**Kick-off: 12-inch wafer frame cassette, 13 slots**

Dicing and packaging houses need a cassette that carries thirteen 300 mm wafers, each on tape in a ring frame, between mounter, saw and die bonder. An operator carries it with two hands. The tool's gripper draws the frames out singly through the front. We expect to make 600 a year.

**Fixed by its neighbours**
- Frames to SEMI G74: 400 mm outside, 380 over the flats, 350 bore, 1.5 thick. Thirteen with wafers weigh 5.7 kg.
- Slots to SEMI G77: pitch 10 within 0.1, first slot's middle 32.7 above the seating surface, total side play 1 to 2.5.
- Tool stages: flat, with three 12 mm pins to SEMI E57, 115 either side and 80 ahead of the wafer axis, and 120 behind it. The flanks of a 90 degree groove resting on them meet 14.5 above the stage. Some stages are only 310 wide. Seating surface flat within 0.2.

**Targets**
- Stands in a storage bay 435 x 435 x 210 mm, and slides onto shelves back end first.
- Empty mass 5.5 kg at most.
- The lifting points together hold 360 N.
- Frames are secured by the act of lifting and freed by setting down, even when the cassette is empty, with no extra action by the operator. With every frame pushed home, none creeps more than 5 mm when the cassette is tipped mouth down.
- Only the frames' rims may be touched.
- Two cassettes stack without sliding.
- Particles from above and below are kept off the wafers. The top wafer is visible from above, and filled slots can be counted from the side.
- A hand resting on top with 50 N does not reach the top wafer.
- Cleanroom use without grease; washed in deionised water with mild detergent and dried at up to 60 °C.

This is a middle-priced product: cost matters, but not ahead of clean, reliable handling.

We have sawing, milling, turning, routing and sheet metal work in house, and regular suppliers for castings, extrusions, mouldings, wire parts, surface coatings and standard hardware.

## Design

**What the frames and the operator ask for**

The frames weigh 5.7 kg, or 56 N. If the rack comes to about 4.7 kg, the operator lifts 10.4 kg, or 102 N, so the 360 N on the lifting points is about three and a half times the real load. Tipped mouth down, the frames push on whatever holds them with 56 N. These are small forces. The difficulty is in positions: thirteen slots within a tenth, and a lock that works in all of them at once.

The layout follows from the frame. Two upright side plates carry it by its flats, and the front stays open. A base, two tie bars and a bridge hold the plates apart. I set their inner faces 367.4 apart and cut slots 7 deep, so the roots are 381.4 apart and a frame has 1.4 of side play. The ribs reach 5.6 to 7.0 under a rim that is 15 wide at the flats, so they never reach the tape in its opening.

An extruded profile with the ribs already in it is tempting. But profile tolerances over the 120 mm from first slot to last are several tenths, so every slot would be milled again. I mill the plates from 6063-T6 flat bar, 12 thick, with slots and seating edge cut in one set-up. The slots are 6 high with 4 mm ribs between, and flare to 8.4 at the mouth.

Two rear stops, 8 thick and let 3 into the plates, meet the round rear shoulders of the frames. They end the travel with the frame's axis 1.1 ahead of mid-length. The rim is then 3.4 inside the mouth.

**A lock that works by being lifted**

A bar across the mouth would stand in the gripper's path and need an operator to move it. A spring catch in each slot means thirteen rubbing contacts. I prefer one comb in one side plate, crossing all slots just ahead of the frames' front shoulders. Standing, its teeth lie in line with the ribs. Lifted, it drops half a pitch, 5 mm, and the teeth stand in the slots. They leave 0.8 below and 1.3 above, both less than the frame's 1.5.

The comb stands 1.3 ahead of a frame that is home. A frame that slides meets it on its curve and is pushed to the far slot root. All thirteen press the comb outward with 56 x 183.7/79.1 = 130 N, friction neglected. The comb is slender behind its teeth, so it bends back 0.3 until its bed supports it. With that and 0.1 of play in the groove, the worst creep is about 3.8.

One frame that is not home could hold up the whole comb. So the root of each tooth hangs 1 mm lower than its tip: if a tip lands on a frame, the roots still bar the other slots by 1. The lower roots need a guide for incoming frames, so beside the comb each slot's roof ramps down to 4.5 near the root.

A foot under the comb is flush with the seating edge when the cassette stands. It reaches in to 134 from the middle, so a 310 stage, 155 to each side, pushes it up too. Its rear has a 30 degree ramp 5.2 high, which lifts the dropped foot over a shelf's edge. The spring pushes with 6 N standing and 2.5 N dropped, against 46 N of empty weight. Comb and foot are 6061-T6, milled and hard anodised, because they slide without grease.

**Lifting it, yet storing it in 210 mm**

Fixed loops on top with 70 mm of room for the hand would end 258 above the table. Fixed grips on the sides, at 40 mm each for knuckles, would make it 471 wide. So the handles fold inward into a milled bridge and lie 1 mm under the top edge.

Each is a U of 6 mm cold drawn 304 rod with legs 90 apart. At 180 N in the middle the bending stress is 180 x 90/4/21.2 = 191 MPa, against a proof stress of 400 or more. A 3 mm pivot pin spans 11.5 between rail and lug with 90 N on it, which gives 83 MPa. The bridge is 6061-T6, 10 thick. With the pivots 25.2 from the side plates it bends under 4,540 N·mm. Its two 4 x 10 rails alone keep that to 34 MPa. Four M4 screws carry it into the sides, at 90 N each, or about 10 MPa of shear. Even soft 304 yields only at about 200 MPa, and 6061-T6 at about 240.

**Sitting on three pins**

Grooves cut in the base itself would need plate 18.5 thick, a 4.6 kg blank that mostly becomes chips. I use a 5 mm 6061-T6 base and three hard anodised V-blocks, each on two dowels and two screws. On the pins the seating edges hang 0.3 above the stage, close enough for the stage to open the lock.

**Mass, dust and the view in**

Solid side plates would add about 0.46 kg where the outer pockets are and 0.46 kg where the windows are. That makes 5.6 kg, which is over the limit. The windows sit behind the rear stops, where no rim needs support, and show every slot. The base has two windows as well.

Clear acrylic, 3 thick, closes the top and the windows of the base. The lowest wafer reaches 40 beyond the base at the front and 16 at the rear, so the bottom sheet runs on to 5 past the wafer at both ends. For the top sheet I take a square plate supported on its edges: stiffness 3000 x 27/(12 x 0.86) = 7,850 N·mm, so 50 N at the centre bends it 0.0116 x 50 x 371²/7,850 = 10.2. The top frame's rim is 13.8 below. The sheet lies in grooves of the sides and tie bars with 0.5 free at each edge. At 40 degrees of warming it outgrows the aluminium by 0.72, and it has 1.0.

**Making and joining them**

At 600 a year, machining in lots suits all the aluminium. Slots and pockets get round inside corners, and threads sit where a jig can reach them. The rear stops are drawn bar, sawn, bevelled and tapped; the tie bars are milled from bar. The handles are bent at one rod diameter inside radius. The acrylic is routed, with wide screw holes. Screws, dowels, stacking pins and the shoulder screw are standard; the spring is coiled to order.

Assembly:
1. Press the stacking pins into the sides and screw on the rear stops.
2. Put the comb into the lock side and fit its shoulder screw.
3. Dowel and screw the V-blocks to the base, then fit the bottom cover.
4. Pin the handles into the bridge.
5. Join base, tie bars and bridge to the lock side, sliding in the top cover before the bridge.
6. Close with the plain side, square on granite.
7. Fit the nylon-tipped set screws that keep the top cover quiet, then spring and foot.

**Check against the brief**

- Slots: met as dimensioned, at pitch 10, first at 32.7 above the seating edges and play 1.4. On the pins an empty rack holds them 0.3 higher over the stage; the buyer must still say whether the tools allow that. Pitch tolerance and 0.2 flatness are to be tested on assembled racks.
- Rim contact only: met, 7.0 at most under a 15 mm rim.
- Bay: met, 389 x 391.4 x 187 over the stacking pins, handles folded.
- Shelf entry, back first: to be tested.
- Empty mass: met, 4.7 kg.
- Lifting points, 360 N: met by calculation in handle, pin, bridge and screws.
- Locking and release: the travel suits both stage widths; smooth action to be tested. Missed when a frame is left more than about 7 short.
- Creep: met, about 3.8 with all frames home. A frame can then stand 0.4 out of the mouth.
- E57 pins: geometry met, as the flanks meet 14.2 above the seating edges, which with the 0.3 gap makes 14.5 over the stage. The sag under load is open.
- Stacking: met; 5 mm pins enter 5.5 mm sockets.
- Particles: covered from above and below, with the level to be tested.
- View: met; the top wafer shows on both sides of the bridge, and the side windows show all slots.
- Hand on top: met by calculation, with 3.6 to spare.
- Washing and drying at 60 °C: room for growth by heat met; swelling in water and wear without grease to be tested.
- Cost: not costed; parts, machining and assembly are to be priced at 600 a year.

Some weak spots stay open. If a frame is left a few millimetres short, frames can slide to about 11 from home. One left more than about 7 short can hold the comb up and free every slot, so frames must be pushed home before lifting. I accept neither, and with the second, frames could fall on the operator's feet: before release the lock must be changed so that it holds every frame even when one is left short. To be worked out are how each tooth can drop by itself while one foot still lifts all thirteen, and what stops the short frame under its own tooth. The model does not have this change yet: it still has the lock described here.

The base is thin. I estimate that a full load springs it by more than the 0.3 gap. On a wide stage the seating edges then settle; on a narrow one the rear may sink 0.6 to 1. If the cassette sinks more than 0.6 at the comb, the teeth rise above the shelves and could catch a frame. This needs testing first. My estimate already uses up the gap, so the sag must also be worked out, and the base made thicker or ribbed to suit, before any release.

The acrylic must be kept from alcohol, and it does not drain static. I have to ask the buyer whether alcohol wipes are used and whether the wafers need a static-dissipative sheet; either would change the covers' material.

design.py (build123d, millimetres) builds the pieces and their assembly, and ends with product, the parts list, where each made piece names the folder of its shop programs. Its other words: bodies: what moves as one, the first standing still; joins: how the copies of a body hold; joints: a tree, each at 0 in the pose drawn; holds_by: the pair that keeps a setting, or hand, or load; lifted: off the floor for this move; stops: copies that meet at the end of a range; springs: their two ends; order: each copy with the way it comes from, and how far; show: about six seconds of the product at work; comes_out: pulls right out; prop: only held or worked on; carries: the load of its use; yearly: how many are made in a year; spec: the ratings, loads, sizes and flows of such a product.

FILE: design.py
"""Cassette for thirteen 300 mm film frames. Frames enter from +x; the lock is in the +y side."""
from math import acos, atan2, degrees, hypot, radians, sqrt, tan

from build123d import *


LENGTH, WIDTH, HEIGHT = 389, 391.4, 182
SIDE_T = 12
END = LENGTH / 2
INNER = WIDTH / 2 - SIDE_T
PLAY = 0.1

# Screws and their holes, by thread size
HEAD_D = {3: 5.5, 4: 7}
KEY = {3: 2.5, 4: 3}
SMALL_KEY = 2
THREAD_PITCH = {3: 0.5, 4: 0.7}
CORE = {size: size - pitch for size, pitch in THREAD_PITCH.items()}
CLEAR = {3: 3.4, 4: 4.5}
CBORE_D = {3: 6.5, 4: 8}
CBORE_DEPTH = {3: 3.2, 4: 4.3}
LOW_HEAD_D, LOW_HEAD_H, LOW_SCREW_L, COVER_HOLE = 6, 1.3, 8, 4.2
WASHER_D, WASHER_BORE, WASHER_T = 7, 3.2, 0.5  # spares the acrylic
DOWEL_D, DOWEL_TIGHT, DOWEL_SLIP = 3, 2.98, 3.02  # ISO 2338 pin and its reamed holes

# Ring frame: film frame 300, SEMI G74
FRAME_D, FRAME_BORE, FRAME_FLATS, FRAME_T = 400, 350, 380, 1.5
NOTCH_X, NOTCH_Y, NOTCH_ANGLE, NOTCH_R = 169, (-76.2, 86), 60, 1.6  # the standard's two notches differ
FRAME_SLOT = 11

# Frame slots 300, SEMI G77: 381.4 between the roots
SLOTS, PITCH, FIRST_SLOT = 13, 10, 32.7
SLOT_W, SLOT_DEPTH = 6, 7
LEAD, LEAD_ANGLE, FLARE = 7, 30, 1.2
LEAD_SLOPE = tan(radians(LEAD_ANGLE))
SLOT_Z = [FIRST_SLOT + i * PITCH for i in range(SLOTS)]
FIELD = (SLOT_Z[0] - SLOT_W / 2, SLOT_Z[-1] + SLOT_W / 2)
ROOT = INNER + SLOT_DEPTH

# Side plates
WINDOW_X, WINDOW_Z, CORNER_R = (-184, -99), (20, 164), 10
POCKET_X, POCKET_Z, POCKET_DEPTH, POCKET_FILLET = (-80, 184), (22, 161), 2.5, 2
TOP_GROOVE, BASE_GROOVE, RELIEF = (165, 170), (13.8, 19), (3, 12)
GROOVE_DEPTH = 4
GROOVES = [(TOP_GROOVE, SLOT_DEPTH), (BASE_GROOVE, GROOVE_DEPTH)]
PIN_X, PIN_D, PIN_PROUD = -4, 5, 5  # stacking pin
PIN_L = 12
PIN_DEPTH = PIN_L - PIN_PROUD
SPARE_X = -46  # empty hole in the top edge
SOCKET_D, SOCKET_DEPTH = 5.5, 6  # takes the pin of the cassette below
SOCKET_LAND = 10  # the relief ends either side of the socket
GRUB_X = 173  # a set screw, finger tight, keeps the top cover from rattling
GRUB_IN, GRUB_L = 4, 10
TIP_D, TIP_OUT, TIP_IN = 2, 1, 0.9  # its nylon tip

# Rear stops
STOP_X, STOP_L, STOP_W, STOP_T = -88, 134, 12, 8
STOP_SUNK, STOP_BEVEL = 3, 6.7
STOP_Z = sum(FIELD) / 2
LAND = 5  # the slots end either side of the stop's screws, which pass through solid metal
STOP_HOLES = [n * PITCH for n in (-5.5, -2.5, 2.5, 5.5)]
# The frame lies with its rim against the inner ends of the bevels
FRAME_X = STOP_X + STOP_W / 2 - STOP_BEVEL + sqrt((FRAME_D / 2) ** 2 - (INNER + STOP_SUNK - STOP_T) ** 2)
FRAME_Z = SLOT_Z[FRAME_SLOT - 1] - SLOT_W / 2

# Lock comb, as it stands on the table: open. Its teeth drop 1.3 ahead of a frame that is home, clear of the largest
COMB_X, COMB_W, COMB_Z = 88, 13, (5, 183.5)
GAP_W, GAP_DROP, GAP_DEPTH = 6.1, 0.3, 7.2  # the gaps stand back from shelves and roots
GAP_FLOORS = [z - SLOT_W / 2 - GAP_DROP for z in SLOT_Z]
STROKE, OVERTRAVEL = PITCH / 2, 1  # locked, a tooth leaves 0.8 of the slot below and 1.3 above
CATCH, CATCH_IN = 1, 3
# Gate: on both sides of the comb each slot's roof ramps down to lead a frame under the catch,
# and its root ramps back so that the frame's corner meets no edge
GATE, THROAT, ROOT_DIP = (7.5, 17.5), 4.5, 0.4
LEG_T, SPINE_T, SPINE_Z, SPINE_R = 4.9, 9.7, (25.5, 157.5), 3
LEG_IN = SIDE_T - LEG_T / 2
BED_CLEAR = 0.3  # only the legs are guided: nothing rubs beside the slots
BED_W, BED_DEPTH = COMB_W + 2 * BED_CLEAR, SPINE_T + BED_CLEAR
BED_Z, BED_R = (SPINE_Z[0] - STROKE, SPINE_Z[1] + 2 * OVERTRAVEL), 2.5
WEB_W = 33  # full wall behind the comb
LOCK_POCKETS = [(POCKET_X[0], COMB_X - WEB_W / 2), (COMB_X + WEB_W / 2, POCKET_X[1])]
GUIDE_Z, GUIDE_D, GUIDE_L, GUIDE_THREAD_L = 169.5, 4, 4, 4  # shoulder screw
GUIDE_HEAD_D, GUIDE_HEAD_H = 6, 3
GUIDE_SLOT_Z = (GUIDE_Z - STROKE - 0.3, GUIDE_Z + OVERTRAVEL + 0.3)
GUIDE_SLOTS = [(7, 3.3), (4.3, SIDE_T - LEG_T)]  # width and depth for head and shoulder

# Foot of the comb: it reaches in under the base, so that a stage narrower than the cassette opens the lock too
FOOT_L, FOOT_W, FOOT_H, FOOT_R = 62, 12, 6, 3.5
SKID_START, SKID_W = 20, 9  # a ramp at its rear rides up over the edge of a shelf
ARCH_W, ARCH_H = 7, 2  # clears the comb of the cassette below
FOOT_SEAT, FOOT_TAP = ARCH_H + LOW_HEAD_H, (3, 7.5, 9)
FOOT_NOTCH_W, FOOT_NOTCH_R = 17, 1.7  # through the side plate, so that it clears the comb below too
SPRING_D, SPRING_WIRE, SPRING_COILS, SPRING_FREE, SPRING_L = 4, 0.5, 18, 22, 13.5
SPRING_BORE, SPRING_IN, SPRING_Z = 4.5, 3.5, 4  # seated in the foot and in the side plate

# Tie bars and covers
TIE_W, TIE_H = 12, 10
TIE_X, TIE_Z = END - TIE_W / 2, sum(TOP_GROOVE) / 2
TONGUE_T = TOP_GROOVE[1] - TOP_GROOVE[0] - 2 * PLAY
TIE_TAP = (3, 12, 14)  # thread, its depth, drilled depth
TIE_GROOVE_H, TIE_GROOVE_DEPTH = 3.5, 3.5  # carries the top cover's front or rear edge
TIE_GROOVE = (TOP_GROOVE[0] - TIE_Z, TOP_GROOVE[0] - TIE_Z + TIE_GROOVE_H)
COVER_T, COVER_GAP, COVER_R = 3, 0.5, 3.5  # the gap lets the acrylic grow when warm or wet
WAFER_D, COVER_PAST, COVER_SIDE = 300, 5, 2  # the bottom cover reaches past the wafer at front and rear
COVER_NOTCH_W, COVER_NOTCH_IN = 20, 6  # the unscrewed comb leans in and is drawn out here

# Base
BASE_X, BASE_T = (-133, 111), 5
BASE_Z = BASE_GROOVE[1] - BASE_T  # against the flank that carries the rack on the coupling
BASE_HALF = INNER + GROOVE_DEPTH
BASE_WINDOW = [(-93, 27.5), (9, 27.5), (9, 109), (86, 140), (86, 175), (-93, 175)]
BASE_R = 8
BASE_SCREWS = (-66.5, 53.5)
BASE_TAP = (3, 8.5, 10)
BASE_NOTCH_W, BASE_NOTCH_R = 22, 3.5  # passes the comb and keeps its lower end in the way
COVER_SCREWS = [(-117, -147), (-117, -36), (-117, 147), (86, -126), (86, 0), (86, 126)]
TAG_HOLES, TAG_D = [(52, 47), (33, 57)], 3

# V-blocks: kinematic coupling of the FOUP base, SEMI E57, about the frame's axis
VEE_L, VEE_W, VEE_H, VEE_CORNER = 56, 40, 13.5, 4
APEX_HEIGHT = 14.5  # over the stage that carries the pins
STAGE_Z = -0.3  # so near the seating edges that the lock opens as on a table
VEE_MOUTH, VEE_ROOT = 2 * (STAGE_Z + APEX_HEIGHT - BASE_Z + VEE_H), 2
VEE_DEPTH = (VEE_MOUTH - VEE_ROOT) / 2
VEE_HOLES = [(15, -10), (-15, 10)]
VEE_SEAT, VEE_TAP = 3.5, (3, 5.5, 7)  # screwed on from above, which leaves the flanks whole
VEE_DOWELS, DOWEL_L, DOWEL_PROUD = [(20, 14), (-20, -14)], 8, 2.5
DOWEL_DEPTH, DOWEL_SOCKET = DOWEL_L - DOWEL_PROUD + 1, DOWEL_PROUD + 1
VEE_ANGLE = degrees(atan2(115, 80))
VEE_PLACES = [Pos(FRAME_X, 0) * Rot(0, 0, angle) * Pos(radius, 0)
              for angle, radius in ((180, 102), (VEE_ANGLE, 118), (-VEE_ANGLE, 118))]
VEE_SCREWS, BASE_DOWELS = ([tuple((place * Pos(hole)).position)[:2] for place in VEE_PLACES for hole in holes]
                           for holes in (VEE_HOLES, VEE_DOWELS))

# Bridge and handles
BRIDGE_X, BRIDGE_W, BRIDGE_T, FLOOR_T, RAIL_W = 10.5, 105, 10, 3, 4
BRIDGE_Z = HEIGHT - BRIDGE_T
TRAY_HALF, TRAY_R = BRIDGE_W / 2 - RAIL_W, 3.5
LUG_START, LUG_SIDES = 153, (19, 37)
BRIDGE_SCREWS = (-29, 29)
BRIDGE_TAP = (4, 10, 12.5)
OPENING, OPENING_W, OPENING_R = (20, 150), 84, 7
TAIL_START, TAIL_FLOOR = 152, 1.5  # room for the handle's tail
ROD_D, HANDLE_W, HANDLE_REACH, HANDLE_R, TAIL, TAIL_CHAMFER = 6, 90, 77, 9, 3.5, 1
PIVOT, BACKSTOP = (158.5, FLOOR_T + ROD_D / 2), (165, 7.2)
HANDLE_PIN_L, HANDLE_PIN_SUNK, EYE_D = 24, 1, 3.2
BACK, RISE = BACKSTOP[0] - PIVOT[0], BACKSTOP[1] - PIVOT[1]
SWING = 90 + degrees(acos((ROD_D + DOWEL_D) / 2 / hypot(BACK, RISE)) - atan2(RISE, BACK))

# Screws through a side plate, by thread size: four in the stop, two in the base, two in the tie bars
SIDE_SCREWS = {
    3: [(STOP_X, STOP_Z + z) for z in STOP_HOLES] + [(x, BASE_Z + BASE_T / 2) for x in BASE_SCREWS]
    + [(-TIE_X, TIE_Z), (TIE_X, TIE_Z)],
    4: [(BRIDGE_X + x, BRIDGE_Z + BRIDGE_T / 2) for x in BRIDGE_SCREWS],
}

UP = (Align.CENTER, Align.CENTER, Align.MIN)
DOWN = (Align.CENTER, Align.CENTER, Align.MAX)


def about(centre, width):
    return centre - width / 2, centre + width / 2


def corners(x, y):
    return [(x[0], y[0]), (x[1], y[0]), (x[1], y[1]), (x[0], y[1])]


def rounded(points, radius=0):
    """Sketch of a polygon with rounded corners."""
    with BuildSketch() as outline:
        Polygon(*points, align=None)
        if radius:
            fillet(outline.vertices(), radius)
    return outline.sketch


def cut_box(x, y, z):
    """Takes the room between three pairs of limits out of the part being built."""
    with Locations((sum(x) / 2, sum(y) / 2, sum(z) / 2)):
        Box(*(abs(b - a) for a, b in (x, y, z)), mode=Mode.SUBTRACT)


def bore(at, along, d, depth):
    with Locations(Plane(at, z_dir=along)):
        Cylinder(d / 2, depth, align=UP, mode=Mode.SUBTRACT)


def drilled(at, along, d, depth, point=118):
    """A blind hole that ends in the point of its drill."""
    bore(at, along, d, depth)
    with Locations(Plane(at, z_dir=along).offset(depth)):
        Cone(d / 2, 0, d / 2 / tan(radians(point / 2)), align=UP, mode=Mode.SUBTRACT)


def blind_thread(at, along, size, thread_depth, drill_depth):
    bore(at, along, size, thread_depth)
    drilled(at, along, CORE[size], drill_depth)


def side_plate(pockets):
    """What both sides share. It lies on its outer face, with y up the cassette."""
    inner_face = Plane.XY.offset(SIDE_T)
    with BuildPart() as side:
        with BuildSketch(Plane.XZ):
            Polygon((-END, 0), (END, 0), (END, SIDE_T - LEAD * LEAD_SLOPE),
                    (END - LEAD, SIDE_T), (-END, SIDE_T), align=None)
        extrude(amount=-HEIGHT)
        with BuildSketch(inner_face):
            with Locations([(0, z) for z in SLOT_Z]):
                SlotCenterPoint((END, 0), (STOP_X + LAND, 0), SLOT_W)
                SlotCenterPoint((WINDOW_X[1], 0), (STOP_X - LAND, 0), SLOT_W)
            with Locations([(END - LEAD / 2, z) for z in SLOT_Z]):
                Trapezoid(SLOT_W + 2 * FLARE, LEAD, degrees(atan2(LEAD, FLARE)), rotation=90)
            Polygon(*corners((-END, sum(WINDOW_X) / 2), FIELD), align=None)  # the rear post has no ribs
        extrude(amount=-SLOT_DEPTH, mode=Mode.SUBTRACT)
        for heights, depth in GROOVES:
            cut_box((-END, END), heights, (SIDE_T - depth, SIDE_T))
        with BuildSketch(inner_face), Locations((0, sum(RELIEF) / 2)):
            for end in (-1, 1):
                SlotCenterPoint((end * END, 0), (PIN_X + end * SOCKET_LAND, 0), RELIEF[1] - RELIEF[0])
        extrude(amount=-GROOVE_DEPTH, mode=Mode.SUBTRACT)
        cut_box(about(STOP_X, STOP_W + 2 * PLAY), (0, HEIGHT), (SIDE_T - STOP_SUNK, SIDE_T))
        extrude(rounded(corners(WINDOW_X, WINDOW_Z), CORNER_R), SIDE_T, mode=Mode.SUBTRACT)
        for pocket in pockets:
            extrude(rounded(corners(pocket, POCKET_Z), CORNER_R), POCKET_DEPTH, mode=Mode.SUBTRACT)
        floors = side.faces().filter_by(Plane.XY).filter_by_position(Axis.Z, *about(POCKET_DEPTH, PLAY))
        fillet(floors.edges(), POCKET_FILLET)
        for size, places in SIDE_SCREWS.items():
            with Locations([Pos(place) * Rot(180, 0, 0) for place in places]):
                CounterBoreHole(CLEAR[size] / 2, CBORE_D[size] / 2, CBORE_DEPTH[size], SIDE_T)
        drilled((PIN_X, HEIGHT, SIDE_T / 2), (0, -1, 0), PIN_D, PIN_DEPTH)
        drilled((SPARE_X, HEIGHT, SIDE_T / 2), (0, -1, 0), SOCKET_D, SOCKET_DEPTH)
        drilled((PIN_X, 0, SIDE_T / 2), (0, 1, 0), SOCKET_D, SOCKET_DEPTH)
        bore((GRUB_X, HEIGHT, SIDE_T - GRUB_IN), (0, -1, 0), 4, HEIGHT - TIE_Z)
    return side.part


def make_plain_side():
    with BuildPart() as side:
        mirror(side_plate([POCKET_X]), Plane.YZ)
    return side.part


def gate_outline(level, fall):
    """Ramps down from a level on both sides of the comb."""
    near, far = GATE
    return [(COMB_X - far, level), (COMB_X - near, level - fall), (COMB_X + near, level - fall), (COMB_X + far, level)]


def make_lock_side():
    root = SIDE_T - SLOT_DEPTH
    with BuildPart() as side:
        add(side_plate(LOCK_POCKETS))
        with BuildSketch(*[Plane.XZ.offset(-z) for z in SLOT_Z]):
            Polygon(*gate_outline(root, ROOT_DIP), align=None)
        extrude(amount=SLOT_W / 2, both=True, mode=Mode.SUBTRACT)
        with BuildSketch(Plane.XY.offset(root - ROOT_DIP)), Locations([(0, z) for z in SLOT_Z]):
            Polygon(*gate_outline(SLOT_W / 2, SLOT_W - THROAT), align=None)
        extrude(amount=ROOT_DIP + SLOT_DEPTH - CATCH_IN)
        cut_box(about(COMB_X, COMB_W + 2 * PLAY), (0, HEIGHT), (SIDE_T - LEG_T - PLAY, SIDE_T))
        notch = corners(about(COMB_X, FOOT_NOTCH_W), (-FOOT_H, FOOT_H + OVERTRAVEL))
        extrude(rounded(notch, FOOT_NOTCH_R), SIDE_T, mode=Mode.SUBTRACT)
        with BuildSketch(Plane.XY.offset(SIDE_T)):
            add(rounded(corners(about(COMB_X, BED_W), BED_Z), BED_R))
        extrude(amount=-BED_DEPTH, mode=Mode.SUBTRACT)
        for width, depth in GUIDE_SLOTS:
            with BuildSketch(), Locations((COMB_X, sum(GUIDE_SLOT_Z) / 2)):
                SlotCenterToCenter(GUIDE_SLOT_Z[1] - GUIDE_SLOT_Z[0], width, rotation=90)
            extrude(amount=depth, mode=Mode.SUBTRACT)
        bore((COMB_X, SPRING_Z, SPRING_IN), (0, 1, 0), SPRING_BORE, SPRING_L)
    return side.part


def make_comb():
    """x runs up the cassette; the teeth point to +z."""
    width = about(0, COMB_W)
    with BuildPart() as comb:
        with BuildSketch(Plane.XY.offset(SIDE_T)):
            Polygon(*corners(COMB_Z, width), align=None)
        extrude(amount=-LEG_T)
        with BuildSketch(Plane.XY.offset(SIDE_T)):
            add(rounded(corners(SPINE_Z, width), SPINE_R))
        extrude(amount=-SPINE_T)
        with Locations([(floor, 0, SIDE_T) for floor in GAP_FLOORS]):
            for height, depth in (GAP_W, CATCH_IN), (GAP_W - CATCH, GAP_DEPTH):
                Box(height, COMB_W, depth, align=(Align.MIN, Align.CENTER, Align.MAX), mode=Mode.SUBTRACT)
        bore((GUIDE_Z, 0, SIDE_T), (0, 0, -1), 3, LEG_T)
        blind_thread((COMB_Z[0], 0, LEG_IN), (1, 0, 0), *FOOT_TAP)
    return comb.part


def foot_outline():
    rear, front = about(0, FOOT_W)
    return [(0, rear), (SKID_START, rear), (SKID_START, rear - SKID_W), (FOOT_L, rear - SKID_W),
            (FOOT_L, front), (0, front)]


def make_foot():
    """x runs in from the cassette's outer face. The comb's leg stands in the groove on top."""
    width = about(0, FOOT_W)
    with BuildPart() as foot:
        extrude(rounded(foot_outline(), FOOT_R), FOOT_H)
        with BuildSketch(Plane.YZ), Locations((width[0], 0)):
            Polygon((0, 0), (-SKID_W, SKID_W * LEAD_SLOPE), (-SKID_W, 0), align=None)
        extrude(amount=FOOT_L, mode=Mode.SUBTRACT)
        cut_box(about(LEG_IN, LEG_T + 2 * PLAY), width, (COMB_Z[0], FOOT_H))
        cut_box(about(LEG_IN, ARCH_W), width, (0, ARCH_H))
        with Locations(Pos(LEG_IN, 0) * Rot(180, 0, 0)):
            CounterBoreHole(CLEAR[3] / 2, CBORE_D[3] / 2, FOOT_SEAT)
        bore((SPRING_IN, 0, SPRING_Z), (0, 0, 1), SPRING_BORE, FOOT_H)
    return foot.part


def make_rear_stop():
    with BuildPart() as stop:
        with BuildSketch(Plane.YZ):
            front, back = about(0, STOP_W)
            Polygon((front, 0), (back, 0), (back, STOP_T), (front + STOP_BEVEL, STOP_T),
                    (front, STOP_T - STOP_BEVEL * LEAD_SLOPE), align=None)
        extrude(amount=STOP_L / 2, both=True)
        for x in STOP_HOLES:
            bore((x, 0, 0), (0, 0, 1), 3, STOP_T)
    return stop.part


def make_tie_bar():
    with BuildPart() as bar:
        Box(2 * (INNER - PLAY), TIE_W, TIE_H)
        Box(2 * ROOT, TIE_W, TONGUE_T)
        cut_box((-ROOT, ROOT), (TIE_W / 2 - TIE_GROOVE_DEPTH, TIE_W / 2), TIE_GROOVE)
        for end in (-1, 1):
            blind_thread((end * ROOT, 0, 0), (-end, 0, 0), *TIE_TAP)
    return bar.part


def base_notch():
    return corners(about(COMB_X, BASE_NOTCH_W), (INNER - 2 * PLAY, WIDTH / 2))


def make_base():
    with BuildPart() as base:
        with BuildSketch():
            Polygon(*corners(BASE_X, (0, BASE_HALF)), align=None)
            add(rounded(BASE_WINDOW, BASE_R), mode=Mode.SUBTRACT)
            mirror(about=Plane.XZ)
            add(rounded(base_notch(), BASE_NOTCH_R), mode=Mode.SUBTRACT)
        extrude(amount=BASE_T)
        with Locations(COVER_SCREWS):
            Hole(3 / 2)
        with Locations([(x, y, BASE_T) for x, y in VEE_SCREWS]):
            CounterBoreHole(CLEAR[3] / 2, CBORE_D[3] / 2, BASE_T - VEE_SEAT)
        for x, y in BASE_DOWELS:
            drilled((x, y, 0), (0, 0, 1), DOWEL_SLIP, DOWEL_SOCKET, point=140)
        with Locations(TAG_HOLES):
            Hole(TAG_D / 2)
        for x in BASE_SCREWS:
            for edge in (-1, 1):
                blind_thread((x, edge * BASE_HALF, BASE_T / 2), (0, -edge, 0), *BASE_TAP)
    return base.part


def make_v_block():
    """It lies on its mounting face, groove up."""
    with BuildPart() as block:
        Box(VEE_L, VEE_W, VEE_H, align=UP)
        chamfer(block.edges().filter_by(Axis.Z), VEE_CORNER)
        with BuildSketch(Plane.YZ), Locations((0, VEE_H - VEE_DEPTH / 2)):
            Trapezoid(VEE_MOUTH, VEE_DEPTH, 45, rotation=180)
        extrude(amount=VEE_L / 2, both=True, mode=Mode.SUBTRACT)
        for x, y in VEE_HOLES:
            blind_thread((x, -y, 0), (0, 0, 1), *VEE_TAP)
        for x, y in VEE_DOWELS:
            drilled((x, -y, 0), (0, 0, 1), DOWEL_TIGHT, DOWEL_DEPTH)
    return block.part


def tray_outline():
    """The bridge's floor: between the rails and round the four lugs, running out at both ends."""
    out = INNER + 3 * TRAY_R
    near, far = LUG_SIDES
    quarter = [(out, near), (LUG_START, near), (LUG_START, far), (out, far), (out, TRAY_HALF)]
    half = [(x, -y) for x, y in reversed(quarter)] + quarter
    return half + [(-x, -y) for x, y in half]


def tail_outlines():
    return [corners((end * TAIL_START, end * (INNER + 3 * TRAY_R)), (rail * LUG_SIDES[1], rail * TRAY_HALF))
            for end in (-1, 1) for rail in (-1, 1)]


def make_bridge():
    with BuildPart() as bridge:
        Box(2 * INNER, BRIDGE_W, BRIDGE_T, align=UP)
        with BuildSketch(Plane.XY.offset(FLOOR_T)):
            add(rounded(tray_outline(), TRAY_R))
        extrude(amount=BRIDGE_T, mode=Mode.SUBTRACT)
        with BuildSketch(Plane.XY.offset(TAIL_FLOOR)):
            add([rounded(outline, TRAY_R) for outline in tail_outlines()])
        extrude(amount=BRIDGE_T, mode=Mode.SUBTRACT)
        with BuildSketch(), GridLocations(sum(OPENING), 0, 2, 1):
            RectangleRounded(OPENING[1] - OPENING[0], OPENING_W, OPENING_R)
        extrude(amount=BRIDGE_T, mode=Mode.SUBTRACT)
        for end in (-1, 1):
            for y in BRIDGE_SCREWS:
                blind_thread((end * INNER, y, BRIDGE_T / 2), (-end, 0, 0), *BRIDGE_TAP)
            for x, z in (PIVOT, BACKSTOP):
                bore((end * x, -BRIDGE_W / 2, z), (0, 1, 0), DOWEL_TIGHT, BRIDGE_W)
    return bridge.part


def make_handle():
    """It turns about the x axis."""
    left, right = about(0, HANDLE_W)
    with BuildPart() as handle:
        with BuildLine():
            FilletPolyline((left, -TAIL), (left, HANDLE_REACH), (right, HANDLE_REACH), (right, -TAIL),
                           radius=HANDLE_R)
        with BuildSketch(Plane((left, -TAIL, 0), z_dir=(0, 1, 0))):
            Circle(ROD_D / 2)
        sweep()
        chamfer(handle.faces().filter_by(Plane.XZ).edges(), TAIL_CHAMFER)
        bore((-HANDLE_W, 0, 0), (1, 0, 0), EYE_D, 2 * HANDLE_W)
    return handle.part


def top_cover_outline():
    x, y = END - TIE_W + TIE_GROOVE_DEPTH - COVER_GAP, ROOT - COVER_GAP
    (rear, front), notch = about(COMB_X, COVER_NOTCH_W), INNER - COVER_NOTCH_IN
    return [(-x, -y), (x, -y), (x, y), (front, y), (front, notch), (rear, notch), (rear, y), (-x, y)]


def make_top_cover():
    with BuildPart() as cover:
        extrude(rounded(top_cover_outline(), COVER_R), COVER_T)
    return cover.part


def bottom_cover_outline():
    return corners(about(FRAME_X, WAFER_D + 2 * COVER_PAST), about(0, 2 * (INNER - COVER_SIDE)))


def make_bottom_cover():
    with BuildPart() as cover:
        extrude(rounded(bottom_cover_outline(), COVER_R), COVER_T)
        with Locations(COVER_SCREWS):
            Hole(COVER_HOLE / 2)
    return cover.part


def make_ring_frame():
    reach = FRAME_D / 2 - NOTCH_X
    spread = reach * tan(radians(NOTCH_ANGLE / 2))
    with BuildPart() as frame:
        with BuildSketch() as ring:
            Circle(FRAME_D / 2)
            Rectangle(FRAME_FLATS, FRAME_FLATS, mode=Mode.INTERSECT)
            Circle(FRAME_BORE / 2, mode=Mode.SUBTRACT)
            with Locations([(NOTCH_X, y) for y in NOTCH_Y]):
                Polygon((0, 0), (reach, -spread), (reach, spread), align=None, mode=Mode.SUBTRACT)
            fillet(ring.vertices().filter_by_position(Axis.X, *about(NOTCH_X, PLAY)), NOTCH_R)
        extrude(amount=FRAME_T)
    return frame.part


def make_spring():
    with BuildPart() as spring:
        Cylinder(SPRING_D / 2, SPRING_L, align=UP)
        Hole(SPRING_D / 2 - SPRING_WIRE)
    return spring.part


def hexagon_socket(top, key):
    with BuildPart() as socket:
        with BuildSketch(Plane.XY.offset(top)):
            RegularPolygon(key / 2, 6, major_radius=False)
        extrude(amount=-0.6 * key)
    return socket.part


def make_cap_screw(size, length):
    with BuildPart() as screw:
        Cylinder(HEAD_D[size] / 2, size, align=UP)
        chamfer(screw.edges().sort_by(Axis.Z)[-1], size / 10)
        Cylinder(size / 2, length, align=DOWN)
        add(hexagon_socket(size, KEY[size]), mode=Mode.SUBTRACT)
    return screw.part


def make_low_screw():
    with BuildPart() as screw:
        Cylinder(LOW_HEAD_D / 2, LOW_HEAD_H, align=UP)
        Cylinder(3 / 2, LOW_SCREW_L, align=DOWN)
        add(hexagon_socket(LOW_HEAD_H, SMALL_KEY), mode=Mode.SUBTRACT)
    return screw.part


def make_guide_screw():
    with BuildPart() as screw:
        Cylinder(3 / 2, GUIDE_THREAD_L, align=DOWN)
        Cylinder(GUIDE_D / 2, GUIDE_L, align=UP)
        with Locations((0, 0, GUIDE_L)):
            Cylinder(GUIDE_HEAD_D / 2, GUIDE_HEAD_H, align=UP)
        add(hexagon_socket(GUIDE_L + GUIDE_HEAD_H, SMALL_KEY), mode=Mode.SUBTRACT)
    return screw.part


def make_washer():
    with BuildPart() as washer:
        Cylinder(WASHER_D / 2, WASHER_T, align=UP)
        Hole(WASHER_BORE / 2)
    return washer.part


def make_set_screw():
    with BuildPart() as screw:
        with Locations((0, 0, TIP_OUT)):
            Cylinder(4 / 2, GRUB_L - TIP_OUT, align=UP)
        chamfer(screw.edges().filter_by(GeomType.CIRCLE), 0.6 * THREAD_PITCH[4])
        bore((0, 0, TIP_OUT), (0, 0, 1), TIP_D, TIP_IN)
        add(hexagon_socket(GRUB_L, SMALL_KEY), mode=Mode.SUBTRACT)
    return screw.part


def make_nylon_tip():
    with BuildPart() as tip:
        Cylinder(TIP_D / 2, TIP_OUT + TIP_IN, align=UP)
    return tip.part


def make_pin(d, length):
    with BuildPart() as pin:
        Cylinder(d / 2, length, align=UP)
        chamfer(pin.edges().filter_by(GeomType.CIRCLE), d / 10)
    return pin.part


if __name__ == "__main__":
    lock = Pos(0, WIDTH / 2) * Rot(90, 0, 0)
    plain = Rot(0, 0, 180) * lock
    across, over = Rot(0, 0, 90), Rot(180, 0, 0)
    top = Pos(BRIDGE_X, 0, BRIDGE_Z)
    seats = {size: [side * Pos(hand * x, z, CBORE_DEPTH[size]) * over
                    for side, hand in ((lock, 1), (plain, -1)) for x, z in places]
             for size, places in SIDE_SCREWS.items()}
    under = Pos(COMB_X, WIDTH / 2) * Rot(0, 0, -90)
    pin_seats = [top * Pos(rail * (BRIDGE_W / 2 - HANDLE_PIN_SUNK), end * y, z) * Rot(0, -rail * 90, 0)
                 for rail in (-1, 1) for end in (-1, 1) for y, z in (PIVOT, BACKSTOP)]
    cover_seats = [Pos(x, y, BASE_Z + BASE_T + COVER_T) for x, y in COVER_SCREWS]
    grub_seats = [Pos(GRUB_X, y, TOP_GROOVE[0] + COVER_T) for y in about(0, 2 * (INNER + GRUB_IN))]
    stop, tie_bar, v_block, handle = make_rear_stop(), make_tie_bar(), make_v_block(), make_handle()
    side_screw, bridge_screw, low_screw = make_cap_screw(3, 12), make_cap_screw(4, 16), make_low_screw()
    washer, set_screw, nylon_tip = make_washer(), make_set_screw(), make_nylon_tip()
    dowel, handle_pin = make_pin(DOWEL_D, DOWEL_L), make_pin(DOWEL_D, HANDLE_PIN_L)
    stacking_pin = make_pin(PIN_D, PIN_L)  # drawn without the three grooves that grip its hole
    assembly = Compound(children=[
        lock * make_lock_side(),  # Lock side-1
        plain * make_plain_side(),  # Plain side-1
        lock * Pos(STOP_X, STOP_Z, SIDE_T - STOP_SUNK) * across * stop,  # Rear stop-1
        plain * Pos(-STOP_X, STOP_Z, SIDE_T - STOP_SUNK) * Rot(0, 0, -90) * stop,  # Rear stop-2
        lock * Pos(COMB_X, 0) * across * make_comb(),  # Comb-1
        lock * Pos(COMB_X, GUIDE_Z, SIDE_T - LEG_T) * over * make_guide_screw(),  # Guide screw-1
        under * make_foot(),  # Foot-1
        under * Pos(LEG_IN, 0, FOOT_SEAT) * over * low_screw,  # Foot screw-1
        under * Pos(SPRING_IN, 0, SPRING_Z) * make_spring(),  # Spring-1
        Pos(0, 0, BASE_Z) * make_base(),  # Base-1
        *[Pos(0, 0, BASE_Z) * place * over * v_block for place in VEE_PLACES],  # V-block
        *[Pos(x, y, BASE_Z + DOWEL_PROUD - DOWEL_L) * dowel for x, y in BASE_DOWELS],  # Dowel
        Pos(0, 0, BASE_Z + BASE_T) * make_bottom_cover(),  # Bottom cover-1
        Pos(0, 0, TOP_GROOVE[0]) * make_top_cover(),  # Top cover-1
        *[Pos(end * TIE_X, 0, TIE_Z) * Rot(0, 0, end * 90) * tie_bar for end in (-1, 1)],  # Tie bar
        top * across * make_bridge(),  # Bridge-1
        *[top * Rot(0, 0, turn) * Pos(0, -PIVOT[0], PIVOT[1]) * handle for turn in (0, 180)],  # Handle
        *[seat * handle_pin for seat in pin_seats],  # Handle pin
        *[seat * side_screw for seat in seats[3]],  # Side screw
        *[seat * bridge_screw for seat in seats[4]],  # Bridge screw
        *[Pos(x, y, BASE_Z + VEE_SEAT) * low_screw for x, y in VEE_SCREWS],  # Block screw
        *[seat * washer for seat in cover_seats],  # Washer
        *[seat * Pos(0, 0, WASHER_T) * low_screw for seat in cover_seats],  # Cover screw
        *[seat * set_screw for seat in grub_seats],  # Set screw
        *[seat * nylon_tip for seat in grub_seats],  # Set screw tip
        *[Pos(PIN_X, y, HEIGHT + PIN_PROUD - PIN_L) * stacking_pin for y in about(0, WIDTH - SIDE_T)],  # Stacking pin
        Pos(FRAME_X, 0, FRAME_Z) * make_ring_frame(),  # Ring frame-1
    ])


def copies(name, first, last):
    return [f"{name}-{n}" for n in range(first, last + 1)]


def put(names, way, travel=30):
    return {"put": names, "from": way, "travel": travel}


def made(folder, material, finish="matt anodised aluminium"):
    return {"folder": folder, "material": material, "finish": finish}


def catalogue_screw(name, size, start, end, grams):
    thread = {"male": True, "d": size, "pitch": THREAD_PITCH[size], "from": [0, 0, start], "to": [0, 0, end]}
    return {"bought": name, **BRIGHT, "grams": grams, "threads": [thread]}


BAR, PLATE, STAINLESS = "aluminium 6063-T6", "aluminium 6061-T6", "stainless steel 304"
BRIGHT = {"material": STAINLESS, "finish": "stainless steel"}
# A dry nylon patch on the thread, DIN 267-28, locks the screws that are only lightly tightened on the acrylic
GRUB = "set screw with nylon tip M4 x 10, socket 2, stainless, nylon patch"
LOW_SCREW = catalogue_screw("ultra-low head socket screw M3 x 8, stainless, nylon patch", 3, 0, -LOW_SCREW_L, 0.6)
FRONT, REAR, FAR, NEAR, ABOVE, BELOW = [1, 0, 0], [-1, 0, 0], [0, 1, 0], [0, -1, 0], [0, 0, 1], [0, 0, -1]

product = {
    "name": "12-inch wafer frame cassette, 13 slots",
    "yearly": 600,
    "pieces": {
        "Lock side": made("lock_side", BAR),
        "Plain side": made("plain_side", BAR),
        "Rear stop": made("rear_stop", BAR),
        "Tie bar": made("tie_bar", BAR),
        "Base": made("base", PLATE),
        "Bridge": made("bridge", PLATE),
        "Comb": made("comb", PLATE),
        "Foot": made("foot", PLATE),
        "V-block": made("v_block", PLATE),
        "Handle": made("handle", **BRIGHT),  # cold drawn 304, proof stress 400 MPa or more
        "Spring": made("spring", **BRIGHT),  # spring-hard 304 wire
        "Top cover": made("top_cover", "acrylic", "clear"),
        "Bottom cover": made("bottom_cover", "acrylic", "clear"),
        "Ring frame": {"bought": "film frame 300, SEMI G74", "material": "stainless steel 420",
                       "finish": "stainless steel", "grams": 300, "prop": True},
        "Side screw": {"bought": "ISO4762 M3x12", **BRIGHT},
        "Bridge screw": {"bought": "ISO4762 M4x16", **BRIGHT},
        "Washer": {"bought": "ISO7089 M3", **BRIGHT},
        "Stacking pin": {"bought": "half-length grooved pin ISO 8745 5 x 12, stainless", **BRIGHT, "grams": 1.8},
        "Handle pin": {"bought": "ISO2338 3x24", **BRIGHT},
        "Dowel": {"bought": "ISO2338 3x8", **BRIGHT},
        "Cover screw": LOW_SCREW, "Block screw": LOW_SCREW, "Foot screw": LOW_SCREW,
        "Guide screw": catalogue_screw("precision shoulder screw 4 x 4, M3, stainless", 3, 0, -GUIDE_THREAD_L, 1.2),
        "Set screw": catalogue_screw(GRUB, 4, TIP_OUT, GRUB_L, 0.61),
        "Set screw tip": {"bought": GRUB, "material": "pa66", "finish": "white nylon", "grams": 0.007},
    },
    "bodies": {"rack": ["Lock side-1"], "comb": ["Comb-1", "Guide screw-1", "Foot-1", "Foot screw-1"],
               "ring": ["Ring frame-1"], "near handle": ["Handle-1"], "far handle": ["Handle-2"]},
    "joins": [["Stacking pin-1", "Plain side-1", "press"], ["Stacking pin-2", "Lock side-1", "press"],
              *[[pin, "Bridge-1", "press"] for pin in copies("Handle pin", 1, 8)],
              *[[pin, f"V-block-{n // 2 + 1}", "press"] for n, pin in enumerate(copies("Dowel", 1, 6))]],
    "joints": [
        {"name": "lock", "type": "slide", "on": "rack", "moves": "comb", "at": [COMB_X, ROOT, STOP_Z],
         "axis": ABOVE, "range": [-STROKE, OVERTRAVEL], "lifted": True},  # the table holds it up against the spring
        {"name": "draw", "type": "slide", "on": "rack", "moves": "ring", "at": [FRAME_X, 0, FRAME_Z],
         "axis": FRONT, "range": [0, LENGTH], "comes_out": True},  # only while the lock is open
        *[{"name": name, "type": "hinge", "on": "rack", "moves": name, "axis": [-end, 0, 0], "range": [0, SWING],
           "at": [BRIDGE_X, end * PIVOT[0], BRIDGE_Z + PIVOT[1]], "holds_by": "hand"}
          for name, end in (("near handle", -1), ("far handle", 1))],
    ],
    "stops": [  # a frame meets both rear stops and a handle both its stop pins; one of each is named
        {"joint": "lock", "at": -STROKE, "between": ["Comb-1", "Lock side-1"]},
        {"joint": "lock", "at": OVERTRAVEL, "between": ["Foot-1", "Lock side-1"]},
        {"joint": "draw", "at": 0, "between": ["Ring frame-1", "Rear stop-1"]},
        {"joint": "near handle", "at": 0, "between": ["Handle-1", "Bridge-1"]},
        {"joint": "far handle", "at": 0, "between": ["Handle-2", "Bridge-1"]},
        {"joint": "near handle", "at": SWING, "between": ["Handle-1", "Handle pin-2"]},
        {"joint": "far handle", "at": SWING, "between": ["Handle-2", "Handle pin-4"]},
    ],
    "springs": [{"copy": "Spring-1", "from": ["comb", [COMB_X, WIDTH / 2 - SPRING_IN, SPRING_Z]],
                 "to": ["rack", [COMB_X, WIDTH / 2 - SPRING_IN, SPRING_Z + SPRING_L]]}],
    "order": [
        *[{"group": f"block {n}", "steps": [{"put": [f"V-block-{n}"]}, put(copies("Dowel", 2 * n - 1, 2 * n), ABOVE)]}
          for n in (1, 2, 3)],
        {"group": "base", "steps": [
            {"put": ["Base-1"]}, *[put([f"@block {n}"], BELOW) for n in (1, 2, 3)],
            put(copies("Block screw", 1, 6), ABOVE),
            put(["Bottom cover-1"], ABOVE), put(copies("Washer", 1, 6), ABOVE),
            put(copies("Cover screw", 1, 6), ABOVE)]},
        {"group": "bridge", "steps": [
            {"put": ["Bridge-1"]}, put(copies("Handle", 1, 2), ABOVE),
            put(copies("Handle pin", 1, 4), REAR), put(copies("Handle pin", 5, 8), FRONT)]},
        {"group": "plain side", "steps": [
            {"put": ["Plain side-1"]}, put(["Stacking pin-1"], ABOVE),
            put(["Rear stop-2"], FAR), put(copies("Side screw", 9, 12), NEAR)]},
        {"put": ["Lock side-1"]}, put(["Stacking pin-2"], ABOVE),
        put(["Rear stop-1"], NEAR), put(copies("Side screw", 1, 4), FAR),
        put(["Comb-1"], NEAR), put(["Guide screw-1"], FAR),
        put(["@base"], NEAR), put(copies("Tie bar", 1, 2), NEAR), put(copies("Side screw", 5, 8), FAR),
        put(["Top cover-1"], NEAR), put(["@bridge"], ABOVE), put(copies("Bridge screw", 1, 2), FAR),
        put(["@plain side"], NEAR), put(copies("Side screw", 13, 16) + copies("Bridge screw", 3, 4), NEAR),
        *[put([f"Set screw-{n}", f"Set screw tip-{n}"], ABOVE) for n in (1, 2)],
        put(["Spring-1"], BELOW), put(["Foot-1"], BELOW), put(["Foot screw-1"], BELOW),
        put(["Ring frame-1"], FRONT, FRAME_D),
    ],
    "show": [
        {"move": {"draw": 220}, "seconds": 1.5}, {"move": {"draw": 0}, "seconds": 1.5},
        {"move": {"near handle": 90, "far handle": 90}, "seconds": 1}, {"move": {"lock": -STROKE}, "seconds": 0.7},
        {"move": {"lock": 0}, "seconds": 0.7}, {"move": {"near handle": 0, "far handle": 0}, "seconds": 1},
    ],
    "carries": [{"on": ["Lock side-1", "Plain side-1"], "newtons": 56}],  # thirteen frames with wafers
    "spec": {
        "size": [LENGTH, WIDTH, HEIGHT + PIN_PROUD], "wafer": 300, "range_c": [15, 60], "watts": 0,
        "grams": 4950,  # with one ring frame
        "mates": [["Lock side-1", "frame slots 300"], ["Ring frame-1", "film frame 300"],
                  ["Base-1", "FOUP base", [FRAME_X, 0, STAGE_Z], ABOVE]],  # only its three-groove coupling
        # 360 N on the two raised handles: each grip is pulled along its legs, and each pivot upward
        "loads": [*[{"on": f"Handle-{n}", "newtons": 180, "way": [0, -end, 0],
                     "at": [BRIDGE_X, end * (PIVOT[0] - HANDLE_REACH), BRIDGE_Z + PIVOT[1]]}
                    for n, end in ((1, -1), (2, 1))],
                  *[{"on": pin, "newtons": 90, "way": ABOVE} for pin in copies("Handle pin", 1, 8)[::2]],
                  {"on": "Top cover-1", "newtons": 50, "way": BELOW}],  # a hand that rests on it
    },
}
